**Hand-over after customer visit: remote control stunt robot car**

The customer sells radio toys to children of six and up. He wants a four-wheeled stunt robot car: a driven chassis carrying an astronaut-like robot torso with two arms, for duels between two children. Volume is 100,000 a year.

What it must do:
- Drive at 1.2 m/s or more, and turn on the spot.
- Spin the torso both ways without end, at 2.5 turns a second or more. The visor stays lit while it spins.
- Hold its arms in any pose the child gives them by hand. In no pose may they strike its own wheels.
- Survive a hand or a rival stopping the spinning arms.
- Light up at the nose and make sounds.
- Stop by itself when the radio signal is lost.

Limits:
- Box space, arms folded and torso facing forward: 200 long, 180 wide, 150 mm high.
- Mass 500 g at most.
- Dry indoor floors and carpet, with edges 8 mm high.
- Loads: a child's push of 18 N on the torso or an arm; a crash of 54 N on the nose.
- 20 minutes (0.33 h) of mixed play on a charge.
- EN 71-1 and EN 62115. The battery may be reached only with a tool, and no fastener may come loose in a child's hand.

It must take the customer's standard 3.7 V, 0.5 Ah pouch cell, 38 x 25 x 6 mm, which is charged outside the toy on his USB lead. The 2.4 GHz transmitter is a separate job.

Price aim: 8 dollars ex works, without transmitter.

Our shop is a usual toy factory: plastics moulding with its own toolroom, printing, welding and assembly lines. Suppliers nearby do stampings, die castings, turned and headed parts, springs, rubber, circuit boards, motors and packaging.

**Design reasoning**

**What the note asks in numbers**

The hard cases are a skid on carpet, 18 N at the top of the torso or the end of an arm, 54 N on the nose or one wheel, and a spinning arm that is suddenly stopped. At 100,000 a year, moulds pay for themselves. At 8 dollars, motors and assembly minutes do not.

**Turning on the spot**

1. *Skid steering.* A steered 74 x 32 mm wheel turned 30 degrees reaches 37 sin 30 + 16 cos 30 = 32 mm inward from its middle, against 16 straight. That takes 16 mm from each side of the nose, where board, cell and speaker belong, and the car still could not turn on the spot. So each side has its own drive.

2. *One motor a side.* Four motors would save the idlers but add two motors and two motor bridges. The price decides for one 130-size motor a side, driving both axles through 10:30, 12:36 and 12:40 teeth, 30 to 1. Two idlers towards each axle span the 107.4 mm wheelbase. Both sides use the same gearbox, turned round.

3. *Torque.* At 380 rpm a 74 mm wheel gives π x 0.074 x 380 / 60 = 1.47 m/s. A skid turn at a friction of 0.6 and 4.4 N of weight needs 0.6 x 4.4 x 107.4 / (2 x 114) = 1.24 N a side, or 46 mN m at the 37 mm radius. The drive gives 29 running and 110 at its peak. Carpet with a friction of 1 needs 77, which comes near the current cut-off.

4. *Axles.* They are 4 mm steel. A 54 N blow acts 17.5 mm outside the bearing: 54 x 17.5 / 6.28 mm³ = 150 MPa, half of what cold-drawn low-carbon steel yields at. They are headed from wire and knurled, so gear and hub press on without screws or keys.

5. *Hollow tyres.* Solid ones would weigh about 57 g each, nearly half the mass limit for four. These have a 0.9 mm TPE skin and are blown off their mould core.

**A torso that never stops turning**

6. *The waist motor stays in the chassis.* In the torso it would send about 2 A through sliding contacts when it stalls. Here only the visor light's 20 mA crosses, over two slip rings and bronze wipers. A second battery in the torso would need a second locked door.

7. *60 to 1.* The train is 10:30, 12:30, 12:30, 15:48, for 190 rpm. Some 66 g of arms at 71 mm radius have 3.3 x 10⁻⁴ kg m². With the torso, 58 mN m brings them to speed in about 0.13 s, plus what the motor's own rotor takes.

8. *A slipping clutch.* A spring of 10 N presses a nylon disc with 30 degree ramps into the last gear. It should slip near 120 mN m, about 1.1 N at 105 mm reach. Grease may move that between 85 and 200, still above the 58 needed.

9. *Bearings.* The gearbox halves are nylon and are themselves the bearings, which saves two bushes. They stand 18 mm apart, so an 18 N push down on an opened arm, 120 mm out, puts 18 x 120 / 18 = 120 N on each. The smaller one bears 120 / (14 x 6.5) = 1.3 MPa.

**Arms that stay put and miss the tyres**

10. *No arm motors.* Four servos would need signals across the waist and break the price. Each pivot turns in an O-ring of 1.5 mm cord squeezed by 0.32. I estimate 200 mN m at a shoulder and 100 at an elbow. An outstretched arm of 33 g, centred 63 mm out, asks 20, and spinning adds a similar amount.

11. *Stops.* The shoulder moves 0 to 100 degrees upward, the elbow 220 over the top. Both start at their lowest pose. There the fist passes 2 mm over the tyres, about 1.4 when the waist's play tips the torso.

**A body that opens for wiring**

12. *Tub and shell part at axle height.* A closed tub would need its axles threaded in from outside. Here finished gearboxes drop into half collars and the shell closes them. The shell carries no wire.

13. *Battery.* The cell lies in a bay under the nose. Its door has two hooks and, as the standards want, a captive screw: an M3 in a brass insert.

14. *Electrics.* One main board carries radio, three motor bridges, sound and light switches. Keyed plugs take 22 AWG power, 24 AWG motor and 30 AWG light leads. Clips on the waist gearbox keep passing leads off the slip rings. The visor's lead comes up through the hollow spindle.

**How it is made**
- ABS for body, arms, rims and drive gearboxes: tough, and takes tapping screws. Walls are 1 to 1.5 mm with draft.
- Acetal for gears, spindle and shoulder retainers; PC for the lit parts and the bumper; die-cast zinc for the elbow retainers.
- Trims are heat-staked, which needs only a peg.
- Bought: motors and their capacitors, cell and its foam pad, switch, speaker, plugs and sockets, pins, O-rings, PTFE washer, door screw and insert, and 54 tapping screws, all 2.2 mm, in four lengths.

**Order of assembly**
1. Build the gearboxes, pressing the hubs on against an anvil behind each axle. Build the waist unit.
2. Into the open tub: door insert, switch, gearboxes, battery lead, board, nose light, lens, speaker, waist unit.
3. Plug in, lay leads in clips, test.
4. Shell and bumper, screwed on.
5. Clutch spring, waist ring, lower torso with backpack, visor light.
6. Arms laid in, upper torso screwed down, visor snapped on.
7. Wheels, cell, door.

For service the cell comes out with one screw and each wheel with one; the visor unsnaps to reach the torso's screws.

**Check against the note**
- Speed: met, 1.47 m/s. Turning on the spot: met at a friction of 0.6; grippier floors and carpet to be tested. If the 1.6 A cut-off trips there, it must wait longer than its half second; set much higher, it would miss a stall on a low cell, which draws only 1.8 A.
- Waist: met, 3.2 turns a second, endless, visor lit.
- Arms hold: to be tested, on estimated friction. Arms miss wheels: 1.4 mm remain with the waist's play taken up; the pivots' play must still be summed and tested, and the stops raised if it uses that up.
- Blocked arms: the clutch protects the gears. At 200 mN m the last teeth carry 200 / 14.4 = 14 N, about 24 MPa against acetal's 65; slip torque to be tested.
- Nose light and sound: met. Stop on lost signal: provided in the controller, to be tested.
- Box space: met, 181 x 159 x 135 mm.
- Mass: met. I budgeted 390 g; the pieces add up to about 453, which leaves 47 for leads, grease and the boards' small parts.
- Cell: met; it has its own bay and unplugs for charging.
- 8 mm edges: cleared by 1.6 mm at the door screw's head, the lowest point; climbing them is to be tested.
- 18 N on the torso: to be tested. The bearings are lightly loaded, but near 20 N a wiper may bridge both rings; a resistor limits that short. Should it occur, the 1.6 mm wipers must become narrower.
- 18 N on an arm: to be tested. Because I kept the elbow small, an acetal retainer would yield there from about 18.8 N, almost no margin, and an elbow that gives way can break in a child's hand. So this one is die-cast zinc, which yields at about 200 MPa against 65: 18.8 x 200 / 65 = 58 N. The test must show that the ABS peg and journal beside it hold too, with a margin for the scatter of mouldings.
- 54 N on the nose: met by the sum, to be crash-tested. In ABS the bumper would bear only about 48 N as a lasting load, and rely on the crash being short. So it is PC, which yields at about 60 MPa against 42: 48 x 60 / 42 = 69 N. The test must also show that its screw bosses don't crack, as PC is touchier there than ABS.
- 20 minutes: to be tested. It allows 0.5 Ah / 0.33 h = 1.5 A on average; all motors together draw 2.9 A and empty the cell in 10 minutes, so they may run together about half the time. The customer must say if his mixed play asks more; then the controller has to limit their current.
- EN 71-1 and EN 62115: to be tested; door and captive screw are designed for them. Fasteners in a child's hand: not met, as a pinch on the visor's sides frees its hooks. They need a catch that only a tool releases; the screws are to be tested.
- Price: not costed, which must be done before moulds are ordered. One motor a side, unpowered arms, shared gearboxes, nylon housings as bearings and staked trims serve it.

Some hidden rib and boss roots keep sharp corners, which the first mouldings must prove.

design.py (build123d, millimetres) builds the pieces and their assembly, and ends with product, the parts list, where each made piece names the folder of its shop programs. Its other words: bodies: what moves as one, the first standing still; joins: how the copies of a body hold; joints: a tree, each at 0 in the pose drawn; stops: copies that meet at the end of a range; couples: gears, screws, belts and cables; rolls: how it runs on the floor; cables: drawn only; order: each copy with the way it comes from, and how far; show: about six seconds of the product at work; along: threaded on before the wire is fixed; yearly: how many are made in a year; spec: the ratings, loads, sizes and flows of such a product; drives: what moves each axis; tools: tool points with their payload. Part 1 of 3:

FILE: design.py
"""Radio-controlled stunt robot car: a skid-steered chassis, a powered endless waist and two arms that are set by hand."""

import math
from bisect import bisect
from functools import cache
from itertools import accumulate, pairwise

from build123d import *


# Mouldings and their screws
WALL, PLAIN_WALL, THIN_WALL = 1.5, 1.35, 1.2  # arms and upper torso; shell; tub, waist ring, lower torso and visor
RELIEF = 0.5  # depth of the panels and creases in a skin
DRAFT, SHUT_OFF = 0.6, 4.5  # degrees: on ribs, bosses and core pins; where the halves of a mould shut on each other
FIT = 0.15  # play of a peg, key or hexagon in its seat
PEG_D, STAKE_D, STAKE_H = 2.4, 4.4, 1.1  # a trim's peg, and the head that is melted on it
SCREW_D, PILOT_D, CLEAR_D, WELL_D, BOSS_D = 2.2, 1.8, 2.4, 4.8, 4.6  # tapping screws ST2.2
NEST = 1  # how deep a boss sits in the post that it is screwed to
CORE_D = 2.2  # pin that hollows a tall post

# Gears: module 0.6, 20 degrees
MODULE, PRESSURE_ANGLE, SHIFT, BACKLASH, MESH_PLAY = 0.6, 20, 0.3, 0.05, 0.1
PINION, FIRST, SECOND, THIRD = 10, (30, 12), (36, 12), (30, 15)  # teeth; a compound gear has (wheel, pinion)
LARGE_IDLER, SMALL_IDLER, AXLE_GEAR, WAIST_GEAR = 36, 27, 40, 48
FACE, TIER, GEAR_WEB, GEAR_RIM = 3.2, 3.4, 1, 1.3  # tooth width, step from one plane of gears to the next, web, rim under the teeth
GEAR_FLOOR = 2.4  # first plane of gears, from the gearbox's back
PIN_D, PIN_BORE, PIN_SEAT, PIN_FOOT, PINION_BORE = 2, 2.15, 1.97, -1, 1.95
DRIVE_PIN_L, IDLER_PIN_L, WAIST_PIN_L, PIN_TOP, PIN_SLOT = 14, 8, 20, 14.2, 0.4
END_PLAY = 0.15


def apart(a, b):
    """Centre distance of two gears."""
    return MODULE * (a + b) / 2 + MESH_PLAY


def polar(centre, reach, angle):
    return centre[0] + reach * math.cos(math.radians(angle)), centre[1] + reach * math.sin(math.radians(angle))


def both(*places):
    """Each place on the right and on the left."""
    return [(side * x, *rest) for x, *rest in places for side in (-1, 1)]


def tier(k):
    return GEAR_FLOOR + k * TIER


# Motor, size 130
MOTOR_D, MOTOR_FLATS, MOTOR_L, MOTOR_CAP, MOTOR_TABS, MOTOR_TAB_X = 20.1, 15.1, 25, 5, 3, 6.6
MOTOR_BOSS_D, MOTOR_BOSS_H, SHAFT_D, SHAFT_L = 6.1, 1.6, 2, 9.5
SLEEVE_L, MOTOR_BACK = 9, 1.5  # the motor stands back, so that its shaft ends 0.85 short of the large idler at its nearest

# Drive gearbox: x along the chassis, y up from the axles, z outward from its back
CASE_X, CASE_R, CASE_WALL, CASE_SHEET, PINION_ROOM = 17.5, 14.2, 1.2, 1, 9.6
CASE_DEPTH = tier(2) + FACE + 0.5
CASE_TOP = CASE_DEPTH + CASE_SHEET
LARGE_U = apart(SECOND[1], LARGE_IDLER)
SMALL_U = LARGE_U + apart(LARGE_IDLER, SMALL_IDLER)
AXLE_Y = SMALL_U + apart(SMALL_IDLER, AXLE_GEAR)  # half the wheelbase
DRIVE_MOTOR = LARGE_U, -apart(PINION, FIRST[0])
DRIVE_PINS, IDLER_PINS = [(LARGE_U, 0), (0, 0)], [(u, 0) for u in (-SMALL_U, -LARGE_U, SMALL_U)]
CASE_SCREWS = both((31, -11.8), (31, 11.8))
AXLE_D, AXLE_BORE, AXLE_L, AXLE_END = 4, 4.15, 44, 0.3  # 150 MPa under a crash of 54 N on one wheel
AXLE_FOOT = -0.3  # the inner end stands out of the case, where an anvil backs it while the hub is pressed on
AXLE_TIP_D, AXLE_TIP_L = 3.8, 11  # the hub's knurl rises from this to less than the bearing's bore
AXLE_KNURLS, KNURL_GRIP, GEAR_BOSS_L, GEAR_LEAD_IN = [(5.2, 12.2), (34, 43)], 0.04, 4.8, 0.3
BEARING_D = 7  # the gearbox's axle bearing, which the body's collar holds

# Wheels: z outward from the middle of the tyre
WHEEL_R, TRACK = 37, 114
AXLE_Z = WHEEL_R
TYRE_R, TYRE_HALF, TYRE_WALL, BEAD_W, BEAD_STRETCH = 32.5, 16, 0.9, 2.3, 0.55  # the beads are 2.5 % under the rim
BAND_HALF, BAND_RIBS, RIB_W, RIB_H = 4.5, 72, 1.5, 1.1
TREADS, LUG_H, GROOVE_W, GROOVE_DEPTH = 12, 0.5, 1, 0.25
RIM_R, RIM_HALF, RIM_WALL, RIM_RIBS, RIM_SPOKES, GUSSET_Z = 21.5, 15.6, 1, 6, 5, 6.5
CAP_R, CAP_H, CAP_EDGE, CAP_WAIST, CAP_SEAT, CAP_FLOOR = 16.5, 9.4, 1.6, (9, 7), 13.3, 1.3  # the waist is a point of its flank
CAP_SCOOPS, CAP_TURN = 3, 20
CAP_SCOOP_AT, CAP_SCOOP_R, CAP_SCOOP_Z, CAP_SCOOP_LEAN, CAP_SCOOP_FILLET = 16.5, 10.5, 3.3, 22, 2  # a dished cutter: radius to it, its own radius at its floor
HUB_D, HUB_FROM, HUB_SKIRT, HUB_STEP = 16.5, -17.2, 7.5, (13.5, 1.5)
HUB_HEX, HUB_SEAT, HUB_TO = 8, -1, CAP_SEAT - RIM_WALL  # the rim's socket begins 5 mm before the steel ends
AXLE_TO = CASE_X + AXLE_FOOT + AXLE_L - TRACK / 2

# Chassis. Sections: y, half width, height of the deck, fullness
DECK = [(-85, 30, 45, 4), (-78, 34, 50.5, 4.5), (-70, 35.5, 55.5, 5), (-57, 35.5, 59, 5.5), (-44, 35.8, 62, 5), (-31, 37.5, 64.5, 4.5),
        (-16, 38.7, 66.5, 4.2), (0, 38.7, 67.5, 4), (16, 38.7, 68, 4), (31, 37.5, 68, 4), (44, 35.8, 68, 4), (56, 35.5, 66.5, 4.2),
        (66, 35, 61, 4.5), (75, 33, 51, 4.5)]
UPPER_ENDS = [(AXLE_Z, -82.5, 72.5), (75, -80.5, 70.5)]  # height, nose, tail
LOWER_ENDS = [(AXLE_Z, -82.5, 72.5), (31, -81.8, 72.1), (12, -72, 68)]
NOSE_Y, NOSE_BOW, TAIL_BOW, ENDS_HALF = UPPER_ENDS[0][1], 6, 3, 45
FLOOR_Z, KEEL_Z, KEEL_FULLNESS = LOWER_ENDS[-1][0], 6, 4
BUMPER_Y, BUMPER_SEAM_Z, SEAM = -73, 49, 0.1  # the bumper's seam leans, and stands at that y at that height
COLLAR_D, COLLAR_ROOT, COLLAR_X = 12, 34.3, 39.5
# The scoop in each flank: its stepped section (x, z); where it begins, is deepest from and to, and ends; how far it moves out at its ends
SCOOP, SCOOP_Y, SCOOP_RUN_OUT = [(28.4, 70), (32.2, 55.6), (33.6, 55.2), (34.8, 49.8), (47, 47.5)], (-27, -17, -1, 12.5), 7
# The wheel arches, from above: the inner wall, the corner where it sweeps out behind the tyre, that corner's radius, the sweep's angle; their level, and the walls' lean
ARCH_X, ARCH_Y, ARCH_R, ARCH_SWEEP, ARCH_TOP, ARCH_LEAN = 25.2, 46, 14, 62, 68, 12
# Their floors in front (-1) and behind: how far from the middle, and three points (x, z) from the deck round the shoulder, from which a wall drops to the sill
ARCH_FLOORS = {-1: [(24, (23, 61.6), (31.2, 57.8), (33.5, 53)), (55, (23, 57.6), (30.6, 54.8), (33.4, 51.6)), (69.5, (23, 54.6), (30.6, 52), (33.2, 47.6))],
               1: [(24, (23, 64), (31, 59), (33.5, 53)), (55, (23, 63), (30.2, 58), (33.4, 51.6)), (66, (23, 58.6), (30.2, 54.2), (33.2, 48))]}
ARCH_SILL = [(33.7, 44.6), (48, 44)]
NOSE_PANEL, NOSE_TAB = [(10, -54.5), (16, BUMPER_Y), (15, -86)], (4.5, -68.5)  # the tab: half width, rear end
SOUND_SLOTS, SLOT_W = [(-61.5, 5.4), (-64, 7.8), (-66.5, 10.4)], 1  # y, length
PANEL_EDGE = [(17, -53), (20.3, -50), (22.7, -42.5), (24.7, -30), (25.3, -12), (24, 16)]
PANEL_BORDER, PANEL_PEGS = 3.6, both((15, -44, 58), (19, -5, 62))  # x, y, foot
PANEL_WINDOW = 29, 25, -13.5  # in the shell under the panel: width, length, middle
LAMP_HOLES, LAMP_D = both((5.3, -44.5)), 3
PIPE_D, PIPE_FOOT, PIPE_BOSS, PIPE_SEAT, PIPE_TOP, PIPE_HEAD, PIPE_GRIP = 2.5, 40.3, 56, 59.8, 61.8, (4, 1), 0.04  # light pipes from the main board's lamps to those holes
SIDE_RIBS = [-21, -13, -5, 3]
SHELL_SCREWS, SHELL_SEAT_Z = both((11, -30.5), (10, 63)), 50.5
BUMPER_SCREWS, BUMPER_SEAT_Z = both((24, -75.8)), 34
LENS_HALF, LENS_H, LENS_R, LENS_FLANGE = 27, 7.5, 3, 19
LIGHT_Y, LIGHT_Z, LIGHT_BOARD, LIGHT_RIB_X, LIGHT_PITCH, LIGHT_LEADS = -75, 39, (39.6, 12, 1), 9, 16, (-3, -3.5)  # the board behind the lens
SPEAKER_Y, SPEAKER_Z, SPEAKER_D, SPEAKER_H, SPEAKER_OPEN, SPEAKER_RIM = -59.9, 52.5, 20, 4, 16.8, 1  # its posts stand behind the windows for the door's tabs
SPEAKER_LUG_W, SPEAKER_LUG_REACH, SPEAKER_PLAY = 1.2, 12.1, 0.45

# Battery bay, switch and main board
CELL, CELL_VOLTS = (38, 25, 6), 3.7  # lithium pouch cell 602535 with its protection board
CELL_PAD = 20, 15, 1.5  # squeezed by a third; it leaves the cell room to swell
BAY_HALF, BAY_FRONT, BAY_BACK, BAY_ROOF = 24.5, -64, -37.5, 20.5
DOOR_LAP, DOOR_EAR, DOOR_SCREW, DOOR_TAB_X, DOOR_TAB_W = 1.5, 3.6, (0, -31), 12, 7
CAPTIVE_D, CAPTIVE_L, CAPTIVE_THREAD, CAPTIVE_WAIST, CAPTIVE_HEAD = 3, 10, 4, 2.2, (5.6, 2.4)  # M3 to DIN 7964: undone, it hangs by its thread behind the door
BRASS_D, BRASS_L, BRASS_BOSS_D = 4, 4, 8  # its threaded insert, set from inside against a shoulder
BAY_SOCKET, BAY_SLOT = (19.9, -47.3), (8, 17, -44, -38)  # either end of the battery lead passes the slot
SWITCH_AT, SWITCH_Z, SWITCH_EARS, SWITCH_PLATE, SWITCH_BODY = (9.5, 45), 18.5, 9.5, (6.6, 23, 0.5), (6.6, 12.7, 6.4)
SWITCH_LEVER, SWITCH_REACH, SWITCH_TRAVEL, SWITCH_PITCH = 3.8, 7, 2.3, 4.7
BOARD_Z, BOARD_T, BOARD_HALF, BOARD_FRONT, BOARD_BACK, BOARD_NOTCH_R = 37.4, 1.2, 15, -56.5, 32, 4.8
AERIAL_HALF, AERIAL_FRONT, POST_NOTCH_R = 7.8, -68, 3.3  # the tongue that carries the aerial; the notches at the waist's posts
BOARD_SCREWS = [(0, 28.5), *both((12, -52.8))]
# Keyed connectors of two poles: socket, plug, depth of the socket's floor, pitch
SERIES = {"XH": ((7.4, 5.8, 7), (5.7, 4.1, 7.8), 2, 2.5),  # JST XH, 3 A
          "BT": ((7.2, 4.2, 7.5), (5.6, 2.9, 8.5), 2, 2),  # BT2.0, 9 A
          "ZH": ((4.5, 3.5, 4.5), (3.5, 2.5, 5), 1.2, 1.5)}  # JST ZH, 1 A
PLUG_GRIP = 0.04
SOCKETS = {"battery": ("BT", 11.3, -39.5), "switch": ("BT", 11.3, -19.3), "right motor": ("XH", 11.3, -8.5), "left motor": ("XH", -11.3, -8.5),
           "waist motor": ("XH", -11.3, -19.3), "speaker": ("ZH", -11.5, -39.5), "bumper light": ("ZH", -11.5, -45.5)}
POWER_WIRE, MOTOR_WIRE, LIGHT_WIRE, LEAD_PITCH = 1.4, 1.1, 0.7, 2.6  # over the insulation of 22, 24 and 30 AWG; between a light's two wire holes

# Waist gearbox, on three posts of the tub: z up from its underside, x and y from the waist's axis
WAIST_Y, WAIST_Z = 16, 44
NEAR_PIN = 0, apart(THIRD[1], WAIST_GEAR) - MESH_PLAY  # this mesh has its play from the spindle's bearings
FAR_PIN = polar(NEAR_PIN, apart(FIRST[1], FIRST[0]), 63)
WAIST_MOTOR = polar(NEAR_PIN, apart(PINION, FIRST[0]), 131)  # seen from above, its pinion clears the far pin's wheel by 0.6
TRAY_HALF, TRAY_BACK, TRAY_R, TRAY_H = 17.1, 42, 7, 11.5
LID_CEILING = tier(3) + FACE + 0.6
TRAY_EARS, EAR_R, EAR_T = [(0, 46), *both((12.8, -16))], 3, 2
TRAY_POST_D, TRAY_POST_CORE = 5, 2.6
CLIPS_Y, CLIP_W = (5, 30), 4  # two slots on each side of the lid grip the leads that pass it
SPINDLE_D, SPINDLE_COLLAR, SPINDLE_FOOT, SPINDLE_TOP, SPINDLE_SCREW_X = 14, 17, -0.7, 37.5, 4.6
KEYWAY_W, KEYWAY_R, WIRE_WAY = 3.6, 5.4, (8.2, 4.6)  # the keys bear 6.15 from the axis; the visor's plug passes the way
THRUST_Z, THRUST_WASHER = 6.5, (14.2, 20, 0.5)
CLUTCH_D, CLUTCH_FLAT, CLUTCH_T, CLUTCH_TEETH, CLUTCH_TOOTH, CLUTCH_RAMP = 18.4, 8.7, 3, 6, 0.8, 30
CLUTCH_Z = tier(3) + FACE
# 10 N fitted and 11.4 N on the crests: greased, the clutch slips near 120 N mm, and at a friction of 0.1 to 0.3 between 85 and 200
SPRING_D, SPRING_WIRE, SPRING_COILS, SPRING_FREE, SPRING_SEAT = 17.2, 1.2, 3, 17.7, 30.5
SPRING_L = SPRING_SEAT - CLUTCH_Z - CLUTCH_T
NECK_D, NECK_FOOT, NECK_COLLAR_TOP, RUN = 22, 18, 24.6, 0.2  # the greased neck bears 0.03 MPa at 0.2 m/s
DISC_D, DISC_T, DISC_TRACKS, DISC_TRACK_W, DISC_PAD_Y = 26, 1, (8.9, 11.3), 1.9, 2.3  # slip rings
WIPER_T, WIPER_W, WIPER_FOOT, WIPER_ANGLE, WIPER_FREE, WIPER_R, WIPER_TIP = 0.2, 1.6, 4, 20, 5, 1, 1.5
RING_R, RING_TOP, RING_FOOT_R, RING_FOOT_Z = 31, 82, 20.5, 69.6
RING_CAP_D, RING_CAP_TOP, RING_KEY, RING_RIB_R = 17, WAIST_Z + SPINDLE_TOP + WALL, (10, 1.6), 16  # the cap and its keys (reach, width) locate the torso
RING_SCREWS = [(0, -RING_RIB_R), (0, RING_RIB_R)]

# Torso: x to the robot's left, the chest toward -y. Its seam is raked, and runs through the shoulders.
YAW, RAKE = 44, math.tan(math.radians(12))
SHOULDER_Y, SHOULDER_Z = 13, 111
SEAM_Z = SHOULDER_Z - RAKE * SHOULDER_Y
TOP_Z = SEAM_Z + 15.5
# Outlines: height, half width, front, back, widest line, fullness in front and behind, rake
CHEST = [(SEAM_Z, 31.3, -37.5, 60, 14, 4.5, 4, RAKE), (SEAM_Z + 4.3, 31.1, -36.7, 51, 14, 4.5, 4, RAKE), (SEAM_Z + 8.5, 30.4, -34.1, 41, 14, 4.1, 4, RAKE),
         (SEAM_Z + 11.6, 26.8, -29.9, 36.5, 12, 3.3, 3.7, 0.93 * RAKE), (SEAM_Z + 13.8, 21, -25, 31.5, 8, 2.6, 3.2, 0.83 * RAKE)]
BROW = 2  # the chest is creased at each outline up to this one, and rounded above it
# The ruff round the visor rises toward the back, where it ends in two horns
RUFF = [(SEAM_Z + 10, 26.3, -31, 40, 8, 2.7, 3, RAKE), (TOP_Z + 0.9, 21.2, -25.2, 27, 3.7, 2.4, 2.5, 1.1 * RAKE)]
BELLY_Z, BELLY_PAD = 77.6, 2
BELLY = [CHEST[0], (101, 30.9, -35.6, 52, 12, 3.8, 3.7, 0.8 * RAKE), (93, 29.6, -32.3, 41, 8, 2.9, 3, 0.5 * RAKE),
         (85, 26.8, -27.5, 30, 3, 2.3, 2.3, 0.2 * RAKE), (BELLY_Z, 22, -22, 22, 0, 2, 2, 0)]
PACK_Y, BACK_Y, TONGUE_HALF = 22.5, 33.2, 8.5
HORN, TONGUE_TOP = [(20, PACK_Y), (TONGUE_HALF + 0.3, 26.4)], 129.8  # a horn's knee and its tip, beside the backpack's tongue
KNOB = 30.5, 3.6, 132  # the backpack's stub: y, diameter, top
VISOR_HALF, VISOR_LENGTH, VISOR_H, VISOR_Y = 20, 49.5, 10, 0.7
VISOR_PEG = 0, -18, TOP_Z - RAKE * 18 - 3.5  # locates it
HOOK_Y, HOOK_W, HOOK_T, HOOK_L, HOOK_BARB = VISOR_Y + 3, 5, 1.2, 6.5, 0.8  # two hooks: 14 N press it on, and a pinch on its sides frees it
HOOK_Z = TOP_Z + RAKE * HOOK_Y - HOOK_L
CHEEK_AT, CHEEK_L, CHEEK_R, CHEEK_TOE = (25.7, 1, 123.9), 80, 3.8, 2  # a spindle-shaped hollow in each cheek; degrees that it turns in at the front
PLATE = [(103.3, -13, 13, -38.3, -26, 1), (108.8, -12.3, 12.3, -36.3, -26, 1), (114.6, -8.6, 8.6, -30.8, -26, 1)]
PLATE_RIBS, PLATE_PEGS = [(-4.6, 112.8), (0, 114), (4.6, 112.8)], both((6.5, -31, 106.5))
TORSO_SCREWS, TORSO_SEAT_Z, WEB_T = both((12, -10), (4.9, SHOULDER_Y)), 110, {1: 2, -1: 1.15}  # the upper web bears an arm that is pushed against its stop
PACK_SCREWS, PACK_SEAT_Z = both((17, 26.2)), 110.5
FITTING_Y, FITTING_D, FITTING_L, FITTING_FLAT, LUG_HALF, LUG_R = 37.6, 5.2, 15, 2.65, 3, 4.3
FITTING_Z = SEAM_Z + RAKE * FITTING_Y
# The visor's light stands in the lower torso, and shines up through a window
VISOR_BOARD, VISOR_BOARD_Y, VISOR_BOARD_Z, VISOR_NOTCH, VISOR_SCREWS = (28, 11, 1), -1.5, 87, (6, -1), both((11.5, 0))  # the notch for the lead: width, end
VISOR_LAMP, VISOR_SOCKET, WINDOW_D = (0, -4), (6.3, -3.5), 16

# Pivots of shoulders and elbows: x from the middle of the torso
PIVOT_D, JOURNAL_FACE, JOURNAL_WALL = 10, 26.7, 1.4
CORD, CORD_X, CORD_SQUEEZE, CORD_SEAT_W = 1.5, 28.7, 0.32, 1.9  # O-rings, squeezed by a fifth: about 100 N mm of friction at an elbow, 200 at a shoulder
CORD_STRETCH, SHOULDER_SET_IN = 0.5, 0.5  # a shoulder's ring and wall lie further in, under the chest's slope
# An elbow's peg is short; a ring on the drum and the retainer hold the fist between them
ELBOW_ROOT, ELBOW_END, THRUST_RING_D = 31.5, 26.5, 20
# A shoulder's peg runs in two walls 12 mm apart, and its step and retainer hold the inner one between them. 33 MPa under 54 N at the fist
SHOULDER_D, SHOULDER_BORE, SHOULDER_FILLET, SHOULDER_STEP, SHOULDER_END, INNER_WALL_T = 14, 9.6, 0.8, 17.5, 15.5, 1.7
KEY_HEX, KEY_H, KEY_PLAY = 7.5, 3, 0.05
RETAINER_R, RETAINER_T, STOP_R, STOP_T, STOP_HALF = 6.5, 4.6, 9.8, 2.8, 2
# Both ranges begin at a stop and lead upward, so that in every pose the fists pass 2 mm or more over the tyres
SHOULDER_RANGE, ELBOW_RANGE = (0, 100), (-220, 0)
SHELF_HALF, SHELF_TOP, SHELF_FOOT, SHELF_X = 3.5, 8.2, 12, 34.8  # the shoulder's stop on the torso, so far under the axis; it runs in a recess of the arm

# Upper arm: x forward from the shoulder, y up, z outward from its seam
ARM_X, ARM_L, ARM_DROOP = 42, 93.5, 4.6
# Outlines of the shoulder cover: level, half height, rear, front, widest line, fullness behind and in front
COVER = {1: [(0, 14.4, -16, 46, 10, 3.6, 2.7), (4, 14.2, -15.8, 45.5, 10, 3.6, 2.7), (7, 13.2, -14.6, 44.2, 10, 3.5, 2.7),
             (9, 11.2, -11.5, 42.3, 11, 3.3, 2.7), (10, 8.5, -7, 40.3, 12, 3.1, 2.7)],
         -1: [(0, 14.4, -16, 46, 10, 3.6, 2.7), (-4, 14.2, -15.8, 45.6, 10, 3.6, 2.7), (-7.3, 13.7, -15.3, 44.7, 10, 3.6, 2.7),
              (-9.5, 12.4, -14, 42.8, 10, 3.6, 2.7)]}
STEP_X, STEP_Y = 16, 9.5
BEAM_HALF, BEAM_FACE, BEAM_CHAMFER = 7.6, {1: 5.5, -1: -7.5}, 2.2
DRUM_R, DRUM_FACE, DRUM_CHAMFER, DRUM_PAD = 13.5, {1: 8.8, -1: -8}, {1: 2.8, -1: 1}, (-6, 0.5, {1: 1.5, -1: -6})
ARM_SCREWS, ARM_SEAT = [(-5.5, 9), (31, 0), (68, 0)], -2.5
ARM_RIB_Y, ARM_RIB_END, ARM_ZIGZAG = 5.4, 22, [ARM_SCREWS[1], (43, 7), (55, -7), (63, 7), (73, -7), (82, 7)]
INSERT, ELBOW_DISC_D, TRIM_T, TRIM_FOOT = (4.8, 1, 37, 12, 3.5, 2.6), 14, 1.2, -2
INSERT_PEGS, CENTRE_PEG = [(8, 0, TRIM_FOOT), (24, 0, TRIM_FOOT)], [(0, 0, TRIM_FOOT)]

# Forearm: x from the elbow to the knuckles, y outward, z out of its back
FIST_X, FIST_DIP = 17.6, 44
LUG_ANGLE = 90 + FIST_DIP + sum(ELBOW_RANGE) / 2 + ARM_DROOP  # where the elbow retainer's lug points, from the upper arm's length
# Sections where the block, the blend, the taper and the tip begin and end: x, half width, height of the back and of the palm, half width of the top, height of the side
FIST_BODY = [(-14, 13.6, {1: 11.7, -1: 11.7}, 10.3, 8), (0, 13.6, {1: 11.7, -1: 11.7}, 10.1, 7.8), (14, 10.8, {1: 10.6, -1: 10}, 6.4, 4.8),
             (30.5, 10.1, {1: 9, -1: 8}, 5.8, 4), (34, 9, {1: 6.4, -1: 4.6}, 4.8, 2)]
FIST_REAR, FIST_ROUND, FIST_EDGE = -13.4, 1.1, 1  # the face round the pad; how far the long edges are rounded off; the radius round that face
FIST_HUBS, FIST_PIN = [(10, 14.7), (7, 15.6)], (-11.2, 1.5)  # radius and reach; x and radius. 4 mm part the two fists
FIST_RIBS, FIST_RIB_H, FIST_DIMPLE_D = [(-3.3, 8.5), (-6.7, 10.3), (-10.1, 12)], 0.8, 2.4  # x, length
KNUCKLES, KNUCKLE_L, KNUCKLE_D, KNUCKLE_H, KNUCKLE_ROUND = [(31.8, -5.2), (32.7, 0), (31.8, 5.2)], 4, 6.4, {1: 7, -1: 3}, 2.5
FIST_SCREWS, FIST_SEAT = [(-6.4, 0), (14, 0)], -2.5  # both from the palm
PAD, PAD_H, PAD_EAR, PAD_ROUND = (22.6, 18, 5.5), 4.4, 9.9, 2.3
ACCENT, ACCENT_X, TAPER = (11.5, 5.2), 23, (FIST_BODY[2][2][1] - FIST_BODY[3][2][1]) / (FIST_BODY[3][0] - FIST_BODY[2][0])
ACCENT_SLOPE = Plane((0, 0, 0), (1, 0, -TAPER), (TAPER, 0, 1))
ACCENT_AT = ACCENT_X, 0, FIST_BODY[2][2][1] - TAPER * (ACCENT_X - FIST_BODY[2][0]) - RELIEF


# ---- Features that every moulding uses

def post(d, root, tip, mode=Mode.ADD, draft=DRAFT):
    """A round boss or core pin along z, d across at its tip and wider toward its root."""
    radii = [d / 2 + abs(tip - root) * math.tan(math.radians(draft)), d / 2][::1 if tip > root else -1]
    foot = Plane.XY.offset(min(root, tip))
    add(Solid.make_cone(*radii, abs(tip - root), foot) if draft else Solid.make_cylinder(d / 2, abs(tip - root), foot), mode=mode)


def hole(d, a, b):
    """A parallel hole along z."""
    post(d, a, b, Mode.SUBTRACT, 0)


def pilot(mouth, end):
    """A tapered blind hole along z, in which a tapping screw forms its thread; it has its size one diameter in."""
    post(PILOT_D - 2 * (abs(end - mouth) - SCREW_D) * math.tan(math.radians(DRAFT)), mouth, end, Mode.SUBTRACT)


def drafted(face, root, tip, draft=DRAFT):
    """A face of the xy plane drawn from level root to level tip, narrowing on its way."""
    face = face if face.normal_at().Z > 0 else -face
    prism = Solid.extrude_taper(face, (0, 0, abs(tip - root)), draft)
    return (prism if tip > root else prism.mirror(Plane.XY)).translate((0, 0, root))


def block(x0, x1, y0, y1, root, tip, draft=DRAFT):
    """A rib or pocket with these sizes at its root."""
    return drafted(Face(Wire.make_polygon([(x0, y0), (x1, y0), (x1, y1), (x0, y1)])), root, tip, draft)


def rod(d, start, end):
    way = Vector(end) - Vector(start)
    return Solid.make_cylinder(d / 2, way.length, Plane(start, z_dir=way))


def peg(x, y, foot, play=0, length=14):
    """A tapered peg that rises from its foot; with play, its hole."""
    r = (PEG_D + play) / 2
    return Solid.make_cone(r, r + length * math.tan(math.radians(DRAFT)), length, Plane((x, y, foot)))


def stake(x, y, foot):
    """The head under a peg's foot."""
    return rod(STAKE_D, (x, y, foot - STAKE_H), (x, y, foot))


def twins(shape):
    return [shape, shape.mirror(Plane.YZ)]


def screw_well(seat, way):
    """The hole for a screw, whose head bears at level seat and which points along way; and the nest for the boss beyond."""
    hole(CLEAR_D, seat - way, seat + way * (WALL + 0.5))
    hole(BOSS_D + 0.2, seat + way * WALL, seat + way * (WALL + NEST + 0.5))


# ---- Sculpted bodies

def facets(rows):
    """A faceted solid through rounded rectangles (level, x0, x1, y0, y1, corner)."""
    rings = [[Edge.make_circle(r, Plane((x, y, z)), 90 * k - 90, 90 * k) for k, (x, y) in enumerate([(x1 - r, y0 + r), (x1 - r, y1 - r), (x0 + r, y1 - r), (x0 + r, y0 + r)])]
             for z, x0, x1, y0, y1, r in sorted(rows)]
    faces = [Face(Wire([e for k in range(4) for e in (ring[k - 1], Edge.make_line(ring[k - 1] @ 1, ring[k] @ 0))])) for ring in (rings[0], rings[-1])]
    for a, b in zip(rings, rings[1:]):
        for k in range(4):
            faces += [Face.make_surface_from_curves(a[k], b[k]), Face(Wire.make_polygon([a[k - 1] @ 1, a[k] @ 0, b[k] @ 0, b[k - 1] @ 1]))]
    return Solid(Shell(faces))


def inset(rows, depth, signs):
    """Rows that lie depth inside these. The first row is the open rim, the last a closed end; signs say which way each size goes in."""
    if not depth:
        return rows
    way, moved = math.copysign(1, rows[-1][0] - rows[0][0]), []
    for k, row in enumerate(rows):
        a, b = rows[max(k - 1, 0)], rows[min(k + 1, len(rows) - 1)]
        slopes = [abs((q - p) / (b[0] - a[0])) for p, q in zip(a[1:len(signs) + 1], b[1:])]
        drop = 0.3 if k == 0 else 1 if k == len(rows) - 1 else math.sin(math.atan(min(slopes)))
        sizes = [size + sign * depth * (math.hypot(1, slope) - drop * slope) for size, sign, slope in zip(row[1:], signs, slopes)]
        moved.append((row[0] - way * drop * depth, *sizes, *row[len(signs) + 1:]))
    return moved


def faceted(rows, depth=0):
    return facets([(*row[:5], max(row[5] - depth, 0.6)) for row in inset(rows, depth, (1, -1, 1, -1))])


def blended(stretches, setback):
    """A solid along stretches of polygonal sections: two sections give a straight stretch, four a smooth blend from the first to the last.
    Its long edges are rounded off by setback, but for those along each section's closing side."""
    def spans(corners):
        bends = [[b + (a - b).normalized() * setback, b, b + (c - b).normalized() * setback] for a, b, c in zip(corners, corners[1:], corners[2:])]
        ends = [corners[0], *(p for bend in bends for p in bend[::2]), corners[-1]]
        return [*bends, *map(list, zip(ends[::2], ends[1::2])), [corners[-1], corners[0]]]

    sides = [Face.make_bezier_surface(list(poles)) for stretch in stretches for poles in zip(*map(spans, stretch))]
    caps = [Face(Wire([Edge.make_bezier(*span) for span in spans(section)])) for section in (stretches[0][0], stretches[-1][-1])]
    return Solid(Shell(sides + caps))


def inward(points, depth):
    """A line of points (x, z) that runs down a flank, moved depth into the body."""
    normals = [Vector(b[1] - a[1], a[0] - b[0]).normalized() for a, b in pairwise(points)]
    mitres = [(m + n) / (1 + m.dot(n)) for m, n in pairwise([normals[0], *normals, normals[-1]])]
    return [(x + depth * mitre.X, z + depth * mitre.Y) for (x, z), mitre in zip(points, mitres)]


def arch(level, half, mid, end, fullness, rake=0, lean=0):
    """Half an outline, from (half, mid) over (0, end) to (-half, mid): an ellipse at fullness 2, nearly square at 6."""
    rise, steps = end - mid, 14
    turns = [(math.cos(k * math.pi / 400), round(math.sin(k * math.pi / 400), 9) ** (2 / fullness)) for k in range(401)]
    fine = [Vector((half - lean * abs(rise) * s) * math.copysign(abs(c) ** (2 / fullness), c), mid + rise * s, level + rake * (mid + rise * s)) for c, s in turns]
    run = [0, *accumulate((b - a).length for a, b in zip(fine, fine[1:]))]
    spots = [(bisect(run, s := run[-1] * k / steps) - 1, s) for k in range(1, steps)]
    points = [fine[0], *(fine[i] + (fine[i + 1] - fine[i]) * ((s - run[i]) / (run[i + 1] - run[i])) for i, s in spots), fine[-1]]
    ways = [Vector(-lean, way, rake * way).normalized() * (run[-1] / steps) for way in (math.copysign(1, rise), -math.copysign(1, rise))]
    return Edge.make_spline(points, ways, parameters=list(range(steps + 1)), scale=False)


def outline_ring(level, half, low, high, mid, n_low, n_high, *rake):
    return Wire([arch(level, half, mid, high, n_high, *rake), arch(level, half, mid, low, n_low, *rake)])


def flowing(rows, depth=0, creased=0):
    """A solid through outlines (level, half width, low, high, widest line, fullness at low and at high, rake): creased at each up to that row, and smooth from there."""
    rings = [outline_ring(*row) for row in inset(rows, depth, (-1, 1, -1))]
    if not creased:
        return Solid.make_loft(rings)
    return Solid(Shell([Face(rings[0]), *Shell.make_loft(rings[:creased + 1], ruled=True).faces(), *Shell.make_loft(rings[creased:]).faces(), Face(rings[-1])]))


def end_walls(rows, depth):
    """What lies between the bowed nose and tail of the chassis."""
    rings = []
    for z, nose, tail in inset(rows, depth, (1, -1)):
        front = Edge.make_three_point_arc((-ENDS_HALF, nose + NOSE_BOW, z), (0, nose, z), (ENDS_HALF, nose + NOSE_BOW, z))
        back = Edge.make_three_point_arc((ENDS_HALF, tail - TAIL_BOW, z), (0, tail, z), (-ENDS_HALF, tail - TAIL_BOW, z))
        rings.append([front, Edge.make_line(front @ 1, back @ 0), back, Edge.make_line(back @ 1, front @ 0)])
    sides = [Face.make_surface_from_curves(p, q) for a, b in zip(rings, rings[1:]) for p, q in zip(a, b)]
    return Solid(Shell([Face(Wire(rings[0])), Face(Wire(rings[-1])), *sides]))


@cache
def hull(way, depth=0):
    """The chassis above (way 1) or below (-1) the axles, depth inside its skin."""
    sections = []
    for k, (y, half, top, fullness) in enumerate(DECK):
        a, b = DECK[max(k - 1, 0)], DECK[min(k + 1, len(DECK) - 1)]
        across, down = (depth * math.hypot(1, (b[i] - a[i]) / (b[0] - a[0])) for i in (1, 2))
        end, fullness = (top - down, fullness) if way > 0 else (KEEL_Z + depth, KEEL_FULLNESS)
        edge = arch(-y, half - across, AXLE_Z - 2 * way, end, fullness, lean=0.03)
        sections.append(Plane.XZ * Wire([edge, Edge.make_line(edge @ 1, edge @ 0)]))
    return (Solid.make_loft(sections) & end_walls(UPPER_ENDS if way > 0 else LOWER_ENDS, depth)).solid()


def behind(y, z, way=1, angle=1.5):
    """All behind a wall across x that stands at y at height z, and leans forward as it runs along way."""
    lean = way * math.tan(math.radians(angle)) * 80
    side = Face(Wire.make_polygon([(-80, y + lean, z - 80), (-80, y - lean, z + 80), (-80, 150, z + 80), (-80, 150, z - 80)]))
    return Solid.extrude(side, (160, 0, 0))


def behind_bumper(play=0):
    return behind(BUMPER_Y + play, BUMPER_SEAM_Z, -1, SHUT_OFF)


@cache
def torso(way, depth=0):
    """The torso above (way 1) or below (-1) its seam, depth inside its skin."""
    return ((flowing(CHEST, depth, BROW) if way > 0 else flowing(BELLY, depth)) - behind(BACK_Y - depth, SEAM_Z + RAKE * BACK_Y, way)).solid()


def past_seam(way):
    """All above (way 1) or below (-1) the torso's seam."""
    return Solid.extrude(Face(Wire.make_polygon([(x, y, SEAM_Z + RAKE * y) for x, y in ((-90, -90), (90, -90), (90, 90), (-90, 90))])), (0, 0, 80 * way))


def visor_bed(depth=0):
    """The recess in which the visor stands, grown by depth."""
    grown = [(TOP_Z + rise - depth, VISOR_HALF + play, VISOR_Y - VISOR_LENGTH / 2 - play, VISOR_Y + VISOR_LENGTH / 2 + play, VISOR_Y + 3, 2.4, 2.5, RAKE)
             for rise, play in ((0, FIT + depth), (5, 2 * FIT + depth))]
    return flowing(grown)


@cache
def chest(depth=0):
    """The upper torso as one solid, depth inside its skin: the ruff with its horns, the visor's bed, and the hollow cheeks."""
    (x0, y0), (x1, y1) = HORN
    back = 0.3 + depth
    plan = [(40, -50), (40, y0 - back), (x0 - 0.2 * back, y0 - back), (x1 + back, y1 - 1.5 * back), (x1 + back, y0 - back)]
    horned = drafted(Face(Wire.make_polygon([*plan, *((-x, y) for x, y in plan[::-1])])), TOP_Z - 15, TOP_Z + 15).translate((0, 0.2, 0))
    with BuildPart() as cheek:
        with BuildSketch():
            with BuildLine():
                flank = ThreePointArc((0, -CHEEK_L / 2 - 2 * depth), (CHEEK_R + depth, 0), (0, CHEEK_L / 2 + 2 * depth))
                Line(flank @ 0, flank @ 1)
            make_face()
        revolve(axis=Axis.Y)
    with BuildPart() as body:
        add([torso(1, depth), flowing(RUFF, depth) & horned])
        add(visor_bed(depth), mode=Mode.SUBTRACT)
        add(twins(Pos(CHEEK_AT) * Rot(math.degrees(math.atan(RAKE)), 0, -CHEEK_TOE) * cheek.solid()), mode=Mode.SUBTRACT)
    return body.solid()


@cache
def visor_dome(depth=0):
    rows = []
    for angle in map(math.radians, range(0, 90, 14)):
        size = math.cos(angle) * (1 - 0.12 * math.sin(2 * angle))
        reach = size * (VISOR_LENGTH / 2 - depth)
        rows.append((TOP_Z + (VISOR_H - depth + 0.3 * depth) * math.sin(angle) - 0.3 * depth, size * (VISOR_HALF - depth), VISOR_Y - reach, VISOR_Y + reach,
                     VISOR_Y + 3 * size, 2 + 0.4 * size ** 2, 2 + 0.5 * size ** 2, RAKE))
    return flowing(rows)


@cache
def shoulder_cover(way, depth=0):
    return flowing(COVER[way], depth).rotate(Axis.Z, -90)


@cache
def upper_arm(way, depth=0):
    """The outer (way 1) or inner (-1) half of the right upper arm as one solid: cover, beam and drum."""
    face, edge = BEAM_FACE[way], BEAM_HALF - 0.2
    beam = [(0, 30, ARM_L, -BEAM_HALF, BEAM_HALF, 1), (face - way * BEAM_CHAMFER, 30, ARM_L, -edge, edge, 1), (face, 30, ARM_L, BEAM_CHAMFER - edge, edge - BEAM_CHAMFER, 1)]
    rim = inset([(0, DRUM_R), (DRUM_FACE[way] - way * DRUM_CHAMFER[way], DRUM_R - 0.2), (DRUM_FACE[way], DRUM_R - 0.2 - DRUM_CHAMFER[way])], depth, (-1,))
    with BuildPart() as arm:
        with BuildSketch(Plane.XZ.shift_origin((ARM_L, 0, 0))):
            Polygon((0, rim[0][0]), *[(r, z) for z, r in rim], (0, rim[-1][0]), align=None)
        revolve(axis=Axis((ARM_L, 0, 0), (0, 0, 1)))
        add([faceted(beam, depth), shoulder_cover(way, depth)])
    return arm.solid()


def fist_section(way, depth, x, half, tops, flat, side):
    """Half a section of the forearm, depth inside its skin: drafted sides, two broad chamfers and a flat top."""
    half, flat, side = half - depth, flat - 0.4 * depth, side - 0.4 * depth
    right = [(half, 0), (half - 0.03 * side, side), (flat, tops[way] - depth)]
    return [Vector(x, y, z) for y, z in (*right, *((-y, z) for y, z in right[::-1]))]


@cache
def forearm(way, depth=0):
    """The back (way 1) or the palm (-1) of the right forearm as one solid: a block that blends into a taper, its knuckles, and the hubs on its sides."""
    rear, shoulder, wrist, hand, tip = (fist_section(way, depth, *row) for row in FIST_BODY)
    hand, tip = ([p - Vector(back * depth + lean * p.Z, 0, 0) for p in section] for section, back, lean in ((hand, 0.3, 0), (tip, 1, 0.05)))
    reach = (wrist[0].X - shoulder[0].X) / 3
    leave, arrive = ([p + (p - q) * (reach / abs(p.X - q.X)) for p, q in zip(end, other)] for end, other in ((shoulder, rear), (wrist, hand)))
    with BuildPart() as knuckle:
        with BuildSketch():
            SlotCenterToCenter(KNUCKLE_L, KNUCKLE_D - 2 * depth)
        extrude(amount=KNUCKLE_H[way] - depth, taper=2)
        fillet(knuckle.edges().group_by(Axis.Z)[-1], KNUCKLE_ROUND - depth)
    with BuildPart() as body:
        add(blended([[rear, shoulder], [shoulder, leave, arrive, wrist], [wrist, hand], [hand, tip]], FIST_ROUND - 0.4 * depth))
        add(block(FIST_REAR + depth, 50, -20, 20, -1, 20, 1), mode=Mode.INTERSECT)
        if not depth:
            fillet(body.faces().sort_by(Axis.X)[0].edges().filter_by_position(Axis.Z, 1, 20), FIST_EDGE)
        with Locations(KNUCKLES):
            add(knuckle.solid())
        for r, inward in FIST_HUBS:  # the larger one also carries the elbow's thrust ring
            outward = ELBOW_ROOT - FIST_X - 0.05 if r == THRUST_RING_D / 2 else 0
            add(rod(2 * (r - depth), (0, -20, 0), (0, 20, 0)) & block(-20, 20, depth - inward, outward - 1.4 * depth, 0, 20, 1))
    return body.solid() if way > 0 else body.solid().mirror(Plane.XY)


# ---- Chassis

def collars(way):
    """The four half collars that hold the gearboxes' bearings, and beside each two ribs that keep the gearbox in."""
    half = rod(COLLAR_D, (COLLAR_ROOT, 0, AXLE_Z), (COLLAR_X + 1, 0, AXLE_Z)) & block(0, COLLAR_X, -10, 10, AXLE_Z, AXLE_Z + 10 * way, 1)
    ribs = [block(CASE_X + CASE_TOP - 0.05, COLLAR_X, y - 1, y + 1, AXLE_Z + 28 * way, AXLE_Z) & hull(way, WALL / 2)
            for axle in (-AXLE_Y, AXLE_Y) for y in (axle - COLLAR_D / 2 + 1.4, axle + COLLAR_D / 2 - 1.4)]
    return [one for shape in (*ribs, *(half.translate((0, y, 0)) for y in (-AXLE_Y, AXLE_Y))) for one in twins(shape.solid())]


def collar_bores():
    return [bore for y in (-AXLE_Y, AXLE_Y) for bore in twins(rod(BEARING_D + 0.05, (CASE_X + CASE_TOP - 1, y, AXLE_Z), (COLLAR_X + 1, y, AXLE_Z)))]


def flank_section(y, points, depth, out=0, lean=0):
    """All that lies over and outside a line down the flank."""
    line = inward(points, depth)
    return [Vector(x + out, y + lean * (z - AXLE_Z), z) for x, z in ((line[0][0], 75), *line, (line[-1][0], 75))]


def scoop(depth):
    """A long hollow with a ledge, which curves out at both ends."""
    start, front, rear, end = (y + way * depth / 2 for y, way in zip(SCOOP_Y, (-1, -1, 1, 1)))
    places = (start, SCOOP_RUN_OUT), ((start + front) / 2, 0), (front, 0), (rear, 0), ((rear + end) / 2, 0), (end, SCOOP_RUN_OUT)
    sections = [flank_section(y, SCOOP, depth, out) for y, out in places]
    return blended([sections[:3], sections[2:4], sections[3:]], 0.5)


def wheel_arch(end, depth):
    """The body's shoulder is set back beside a front (end -1) or rear (1) tyre, behind an edge that sweeps out to the flank."""
    with BuildSketch() as plan:
        corner = ARCH_X - depth, ARCH_Y - depth * math.tan(math.radians(45 - ARCH_SWEEP / 2))
        Polygon(corner, polar(corner, 80, -ARCH_SWEEP), (70, 90), (corner[0], 90), align=None)
        fillet(plan.vertices().sort_by_distance((*corner, 0))[0], ARCH_R + depth)
    sections = [flank_section(y + longer, [*points, *ARCH_SILL], depth, lean=0.02) for (y, *points), longer in zip(ARCH_FLOORS[end], (0, 0, depth))]
    cut = (blended([sections[:2], sections[1:]], 1.2) & drafted(plan.face(), ARCH_TOP, AXLE_Z, ARCH_LEAN)).solid()
    return cut if end > 0 else cut.mirror(Plane.XZ)


@cache
def flank_hollows(depth=0):
    """The scoops and the four wheel arches, grown by depth."""
    return [one for cut in (scoop(depth), *(wheel_arch(end, depth) for end in ARCH_FLOORS)) for one in twins(cut)]


def panel_outline(margin=0):
    edge = [(x - margin, y + (0 if k else min(margin, 0))) for k, (x, y) in enumerate(PANEL_EDGE)]
    with BuildSketch() as outline:
        with BuildLine():
            Line((0, edge[0][1]), edge[0])
            TangentArc(edge[0], edge[1], tangent=(1, 0))
            Spline(*edge[1:])
            RadiusArc(edge[-1], (0, WAIST_Y + edge[-1][0]), -edge[-1][0])
            mirror(about=Plane.YZ)
        make_face()
    return outline.face()


def upright(face, low=AXLE_Z, high=80):
    return Solid.extrude(face.translate((0, 0, low)), (0, 0, high - low))


def lens_window(play=0):
    with BuildSketch(Plane.XZ.offset(-NOSE_Y - 6)) as window:
        with Locations((0, AXLE_Z)):
            RectangleRounded(2 * (LENS_HALF + play), 2 * (LENS_H + play), LENS_R)
    return Solid.extrude(window.sketch.face(), (0, -10, 0))


@cache
def upper_body():
    """Shell and bumper as one skin: the nose panel with its tab, and the bed of the deck panel."""
    nose = upright(Face(Wire.make_polygon([*NOSE_PANEL, *((-x, y) for x, y in NOSE_PANEL[::-1])])), AXLE_Z + LENS_H - 1)
    tab = block(-NOSE_TAB[0], NOSE_TAB[0], BUMPER_Y - 1, NOSE_TAB[1], AXLE_Z, 70) & behind_bumper()
    backing = upright(panel_outline(-1), 50) - hull(1, PLAIN_WALL + 0.4)  # keeps the wall even
    with BuildPart() as body:
        add(hull(1))
        add([nose & hull(1, -RELIEF), tab & hull(1, -RELIEF - 0.3)])
        add(upright(panel_outline(-0.15), 50) - hull(1, RELIEF), mode=Mode.SUBTRACT)
        add(hull(1, PLAIN_WALL).cut(*flank_hollows(PLAIN_WALL), backing), mode=Mode.SUBTRACT)
    return body.solid()


def make_body_shell():
    boss_z = SHELL_SEAT_Z + WALL
    with BuildPart() as inside:
        with Locations(SHELL_SCREWS):
            post(BOSS_D, 70, boss_z)
        for x, y, foot in PANEL_PEGS:
            with Locations((x, y)):
                post(BOSS_D + 0.4, 70, foot)
        with Locations(LAMP_HOLES):
            post(PIPE_HEAD[0] + 2.8, 70, PIPE_BOSS)
        with Locations((0, SPEAKER_Y)):  # holds the speaker down on the tub's posts
            post(SPEAKER_OPEN + 2.4, 65, SPEAKER_Z)
            post(SPEAKER_OPEN - 0.2, SPEAKER_Z, 66, Mode.SUBTRACT)
            with PolarLocations(0, 2):  # a lug before and behind its rim keeps it on them
                for start, tip in ((SPEAKER_D / 2 - SPEAKER_RIM, SPEAKER_Z), (SPEAKER_D / 2 + SPEAKER_PLAY, SPEAKER_Z - WALL)):
                    add(block(-SPEAKER_LUG_W / 2, SPEAKER_LUG_W / 2, start, SPEAKER_LUG_REACH, 65, tip))
        add(hull(1, WALL / 2), mode=Mode.INTERSECT)
    with BuildPart() as shell:
        add(upper_body() & behind_bumper(SEAM / 2))
        add([*inside.solids(), *collars(1)])
        add([*collar_bores(), *flank_hollows()], mode=Mode.SUBTRACT)
        with Locations(SHELL_SCREWS):
            pilot(boss_z, boss_z + 9.3)
        add([peg(*place, FIT) for place in PANEL_PEGS], mode=Mode.SUBTRACT)
        with Locations(LAMP_HOLES):
            post(PIPE_HEAD[0] + 1, 70, PIPE_SEAT, Mode.SUBTRACT)
            post(PIPE_D - PIPE_GRIP, PIPE_SEAT, PIPE_FOOT, Mode.SUBTRACT)
        with Locations((0, WAIST_Y)):
            hole(NECK_D + RUN + 2 * WALL + 0.5, 60, 70)
        with BuildSketch(Plane.XY.offset(SPEAKER_Z)):
            for y, length in SOUND_SLOTS:
                with Locations((0, y)):
                    SlotOverall(length, SLOT_W)
            with Locations((0, PANEL_WINDOW[2])):
                RectangleRounded(*PANEL_WINDOW[:2], 4)
        extrude(amount=20, mode=Mode.SUBTRACT)
    return shell.part


def make_bumper():
    boss_z = BUMPER_SEAT_Z + WALL
    with BuildPart() as inside:
        with Locations(BUMPER_SCREWS):
            post(BOSS_D, 55, AXLE_Z)
        add(block(-0.7, 0.7, LIGHT_Y - 3.5, LIGHT_Y + 1, 55, LIGHT_Z + LIGHT_BOARD[1] / 2 + 0.1))  # keeps the light board down
        add(hull(1, WALL / 2), mode=Mode.INTERSECT)
    with BuildPart() as bumper:
        add(upper_body() - behind_bumper(-SEAM / 2))
        add(lens_window(0.1) - hull(1, WALL + 0.3), mode=Mode.SUBTRACT)
        add(inside.solids())
        with Locations(BUMPER_SCREWS):
            post(BOSS_D - 0.03, AXLE_Z + 0.5, boss_z)
            pilot(boss_z, boss_z + 10.5)
    return bumper.part


def make_deck_panel():
    with BuildPart() as panel:
        add(upright(panel_outline(), 50) & hull(1, -2 * RELIEF))
        field = upright(panel_outline(PANEL_BORDER).translate((0, -0.8, 0)), 50)  # the raised border runs out at the front
        add(field - hull(1, -RELIEF), mode=Mode.SUBTRACT)
        add(hull(1, RELIEF).cut(*(peg(*place) for place in PANEL_PEGS)), mode=Mode.SUBTRACT)
        add([stake(*place) for place in PANEL_PEGS])
        with Locations(LAMP_HOLES):
            hole(LAMP_D, 55, 70)
        with Locations((0, WAIST_Y)):
            hole(NECK_D + RUN + 2 * WALL + 1, 60, 72)
    return panel.part


def make_light_pipe():  # its taper is pressed into the shell, and its head lies under the deck panel
    head_d, head_h = PIPE_HEAD
    with BuildPart() as pipe:
        post(PIPE_D, 0, PIPE_FOOT - PIPE_SEAT)
        post(head_d, 0, head_h)
        post(LAMP_D - 0.4, head_h, PIPE_TOP - PIPE_SEAT)
    return pipe.part


def make_bumper_lens():
    def bowed(half, front, back, low, high):
        arcs = [Edge.make_three_point_arc((-ENDS_HALF, y + NOSE_BOW, low), (0, y, low), (ENDS_HALF, y + NOSE_BOW, low)) for y in (front, back)]
        ends = [Edge.make_line(arcs[0] @ k, arcs[1] @ k) for k in (0, 1)]
        return Solid.extrude(Face(Wire(arcs + ends)), (0, 0, high - low)) & Solid.make_box(2 * half, 20, 20, Plane((-half, NOSE_Y - 5, 30)))

    inner = NOSE_Y + WALL + 0.6
    with BuildPart() as lens:
        add(bowed(LENS_HALF + 1, NOSE_Y + 0.1, inner, AXLE_Z, AXLE_Z + LENS_H + 1) & lens_window())
        add(bowed(LENS_FLANGE, inner, inner + 1, AXLE_Z - 1.5, AXLE_Z + LENS_H + 0.6))
    return lens.part

def door_outline(play=0):
    with BuildSketch() as outline:
        with Locations((0, (BAY_FRONT + BAY_BACK + DOOR_LAP) / 2)):
            RectangleRounded(2 * (BAY_HALF + DOOR_LAP + play), BAY_BACK - BAY_FRONT + DOOR_LAP + 2 * play, 1.5)
        with Locations((0, DOOR_SCREW[1] - DOOR_EAR)):
            SlotOverall(4 * DOOR_EAR + 2 * play, 2 * (DOOR_EAR + play), rotation=90)
    return outline.face()


def tab_windows():
    """The windows in the bay's front wall through which the door's tabs hook."""
    half = DOOR_TAB_W / 2 + 1.1
    return twins(block(DOOR_TAB_X - half, DOOR_TAB_X + half, BAY_FRONT - 3.7, BAY_FRONT + 1, BAY_ROOF + 2, FLOOR_Z + WALL, SHUT_OFF))


def make_tub():
    floor, door_top = FLOOR_Z + THIN_WALL, FLOOR_Z + WALL
    motor = Vector(CASE_X - MOTOR_BACK - MOTOR_L - MOTOR_TABS / 2, LARGE_U, AXLE_Z + DRIVE_MOTOR[1])  # the end of the left motor
    switch_screws = [(SWITCH_AT[0], SWITCH_AT[1] + way * SWITCH_EARS) for way in (-1, 1)]
    waist_posts, ear_z, brass_top = [(x, WAIST_Y + y) for x, y in TRAY_EARS], WAIST_Z + TRAY_H - EAR_T, FLOOR_Z + CAPTIVE_L
    (front_x, front_y), (rear_x, rear_y), (waist_x, waist_y) = SHELL_SCREWS[1], SHELL_SCREWS[3], waist_posts[-1]
    with BuildPart() as inside:
        add(drafted(door_outline(THIN_WALL + 0.2), FLOOR_Z, door_top + THIN_WALL))
        add(block(-BAY_HALF - THIN_WALL - 0.1, BAY_HALF + THIN_WALL + 0.1, BAY_FRONT - THIN_WALL, BAY_BACK + THIN_WALL + 0.1, FLOOR_Z, BAY_ROOF + THIN_WALL))
        with Locations(BUMPER_SCREWS):
            post(WELL_D + 2.6, FLOOR_Z, BUMPER_SEAT_Z + WALL + NEST)
        add(twins(block(LIGHT_RIB_X - 0.8, LIGHT_RIB_X + 0.8, NOSE_Y, LIGHT_Y + 2.5, FLOOR_Z, AXLE_Z - 2)))
        add(hull(-1, WALL / 2), mode=Mode.INTERSECT)
    with BuildPart() as tub:
        add(hull(-1))
        add([rib for y in SIDE_RIBS for rib in twins(facets([(AXLE_Z, 37.7, 39.6, y - 2.5, y + 2.5, 0.9), (AXLE_Z - 12, 36.2, 37.4, y - 1.5, y + 1.5, 0.5)]))])
        add(hull(-1, THIN_WALL), mode=Mode.SUBTRACT)
        add([*inside.solids(), *collars(-1)])
        # Posts for the shell, the waist gearbox, the board, the speaker, the door and the switch
        with Locations(SHELL_SCREWS):
            post(WELL_D + 2.3, floor - 0.3, SHELL_SEAT_Z + WALL + NEST)
        with Locations(waist_posts):
            post(TRAY_POST_D, floor - 0.3, ear_z)
        for x, y in BOARD_SCREWS:
            with Locations((x, y)):
                post(BOSS_D, BAY_ROOF + 0.5 if y < BAY_BACK else floor - 0.3, BOARD_Z)
        add(twins(block(SPEAKER_OPEN / 2 + 0.2, SPEAKER_D / 2 + 1.6, SPEAKER_Y - 3, SPEAKER_Y + 3, BAY_ROOF + 0.5, SPEAKER_Z - 0.1)))
        with Locations((0, SPEAKER_Y)):
            hole(SPEAKER_D + 0.2, SPEAKER_Z - SPEAKER_RIM, SPEAKER_Z)
        with Locations(DOOR_SCREW):
            post(BRASS_BOSS_D, floor, brass_top)
        with Locations(switch_screws):
            post(BOSS_D, floor - 0.3, SWITCH_Z)
        # Stops behind the motors; fins on the posts, which back the gearboxes at both ends and in the middle, and the board under its sockets
        with Locations((WAIST_MOTOR[0], WAIST_Y + WAIST_MOTOR[1])):
            post(3.6, floor - 0.3, WAIST_Z - MOTOR_BACK - MOTOR_L - MOTOR_TABS / 2 - 0.1)
        with PolarLocations(0, 2):
            add(block(motor.X - 1.5, motor.X - 0.05, motor.Y - 3, motor.Y + 3, floor - 0.3, motor.Z + 3))
            add(block(-CASE_X, motor.X - 1, motor.Y - WALL / 2, motor.Y + WALL / 2, floor - 0.3, motor.Z + 3))  # braces the stop against the far gearbox
        for x0, x1, y, root, top in ((SPEAKER_D / 2, CASE_X, SPEAKER_Y, BAY_ROOF + 0.5, AXLE_Z - 5), (waist_x, CASE_X, waist_y, floor - 0.3, AXLE_Z - 8), (rear_x, CASE_X, rear_y, floor - 0.3, AXLE_Z - 5),
                                     (waist_x - POST_NOTCH_R - 1.5, waist_x, waist_y, floor - 0.3, BOARD_Z), (front_x - BOARD_NOTCH_R - 1.3, front_x, front_y, floor - 0.3, BOARD_Z)):
            add(twins(block(x0, x1, y - 0.75, y + 0.75, root, top)))
        add(twins(block(LIGHT_RIB_X - 0.55, LIGHT_RIB_X + 0.55, NOSE_Y + WALL + 1.9, LIGHT_Y + 2.25, AXLE_Z - 2.5, LIGHT_Z)))
        add(collar_bores(), mode=Mode.SUBTRACT)
        add(Solid.make_box(LIGHT_BOARD[0] - 10, LIGHT_BOARD[2] + 0.1, 10, Plane((5 - LIGHT_BOARD[0] / 2, LIGHT_Y - LIGHT_BOARD[2] - 0.05, LIGHT_Z - LIGHT_BOARD[1] / 2))), mode=Mode.SUBTRACT)
        # The battery bay
        bay = block(-BAY_HALF, BAY_HALF, BAY_FRONT, BAY_BACK, FLOOR_Z, BAY_ROOF)
        fence = block(CELL[0] + 0.7 - BAY_HALF, CELL[0] + 1.9 - BAY_HALF, BAY_SOCKET[1] - 7, BAY_SOCKET[1], BAY_ROOF + 0.1, BAY_ROOF - 4.5)  # parts the cell from its socket
        add([bay - fence, upright(door_outline(0.2), FLOOR_Z - 1, door_top)], mode=Mode.SUBTRACT)
        add(tab_windows(), mode=Mode.SUBTRACT)
        add(block(*BAY_SLOT, BAY_ROOF + 2, BAY_ROOF - 0.1), mode=Mode.SUBTRACT)
        for places, seat in ((SHELL_SCREWS, SHELL_SEAT_Z), (BUMPER_SCREWS, BUMPER_SEAT_Z)):
            with Locations(places):
                post(WELL_D, FLOOR_Z - 1, seat, Mode.SUBTRACT)
                screw_well(seat, 1)
        for places, top, depth, core in ((BOARD_SCREWS, BOARD_Z, 6, CORE_D), (waist_posts, ear_z, 9.7, TRAY_POST_CORE)):
            with Locations(places):
                pilot(top, top - depth)
                post(core, FLOOR_Z - 1, top - depth - WALL, Mode.SUBTRACT)
        with Locations(DOOR_SCREW):
            hole(BRASS_D, brass_top - BRASS_L, brass_top)
            post(CAPTIVE_D + 0.3, door_top, brass_top, Mode.SUBTRACT)
        with Locations(switch_screws):
            pilot(SWITCH_Z, SWITCH_Z - 5.2)
        with BuildSketch(Plane.XY.offset(FLOOR_Z - 1)):
            with Locations(SWITCH_AT):
                RectangleRounded(SWITCH_LEVER + 1, SWITCH_LEVER + SWITCH_TRAVEL + 1, 0.5)
        extrude(amount=WALL + 2, mode=Mode.SUBTRACT)
    return tub.part


def make_battery_door():
    top = FLOOR_Z + WALL
    with BuildPart() as door:
        add(upright(door_outline(), FLOOR_Z, top))
        with BuildSketch(Plane.YZ.offset(DOOR_TAB_X)):  # hooks over the tub's floor
            Polygon((BAY_FRONT + 1.2, top), (BAY_FRONT + 0.7, top + 1.3), (BAY_FRONT - 2, top + 1.3), (BAY_FRONT - 2, top + 0.4), (BAY_FRONT - 1, top + 0.1), (BAY_FRONT, top + 0.1), (BAY_FRONT, top), align=None)
        tab = extrude(amount=DOOR_TAB_W / 2, both=True)
        mirror(tab, Plane.YZ)
        with Locations(DOOR_SCREW):  # tapped M3: the screw is run through it once, and is then captive
            hole(CAPTIVE_D, FLOOR_Z, top)
    return door.part


# ---- Gears

@cache
def teeth(count):
    """The outline of an involute gear with a tooth on +x. Pinions are shifted out, their wheels in."""
    shift, angle = SHIFT if count < 30 else -SHIFT, math.radians(PRESSURE_ANGLE)
    pitch = MODULE * count / 2
    longer = MESH_PLAY if count >= SMALL_IDLER else 0  # keeps the contact ratio over 1.1 with all play taken up
    base, tip, root = pitch * math.cos(angle), pitch + MODULE * (1 + shift) + longer, pitch - MODULE * (1.35 - shift)

    def flank(r, k, side):
        roll = math.acos(min(base / r, 1))
        half = (math.pi / 2 + 2 * shift * math.tan(angle) - BACKLASH / MODULE) / count + math.tan(angle) - angle - math.tan(roll) + roll
        return polar((0, 0), r, 360 * k / count + side * math.degrees(half))

    edges, radii = [], (root, (max(base, root) + tip) / 2 - 0.1, tip)
    for k in range(count):
        edges += [Edge.make_three_point_arc(*(flank(r, k, -1) for r in radii)), Edge.make_line(flank(tip, k, -1), flank(tip, k, 1)),
                  Edge.make_three_point_arc(*(flank(r, k, 1) for r in radii[::-1])), Edge.make_line(flank(root, k, 1), flank(root, k + 1, -1))]
    return Face(Wire(edges))


def rim_inside(count):
    return MODULE * (count / 2 - 1.55) - GEAR_RIM


def gear_wheel(count, width, hub):
    """Teeth on a rim, a web in the middle, and a hub of that radius."""
    extrude(teeth(count), width)
    rim = rim_inside(count)
    for z in (0, (width + GEAR_WEB) / 2):
        add(upright(Face(Wire.make_circle(rim), [Wire.make_circle(hub)]), z, z + (width - GEAR_WEB) / 2), mode=Mode.SUBTRACT)


def compound_gear(wheel, pinion):
    with BuildPart() as gear:
        gear_wheel(wheel, FACE - 0.2, MODULE * (pinion / 2 + 1.3) + 0.2)
        extrude(teeth(pinion).translate((0, 0, FACE - 0.2)), TIER + 0.2)
        hole(PIN_BORE, 0, TIER + FACE)
    return gear.part


def idler(count):
    with BuildPart() as gear:
        gear_wheel(count, FACE, BOSS_D / 2)
        hole(PIN_BORE, 0, FACE)
    return gear.part
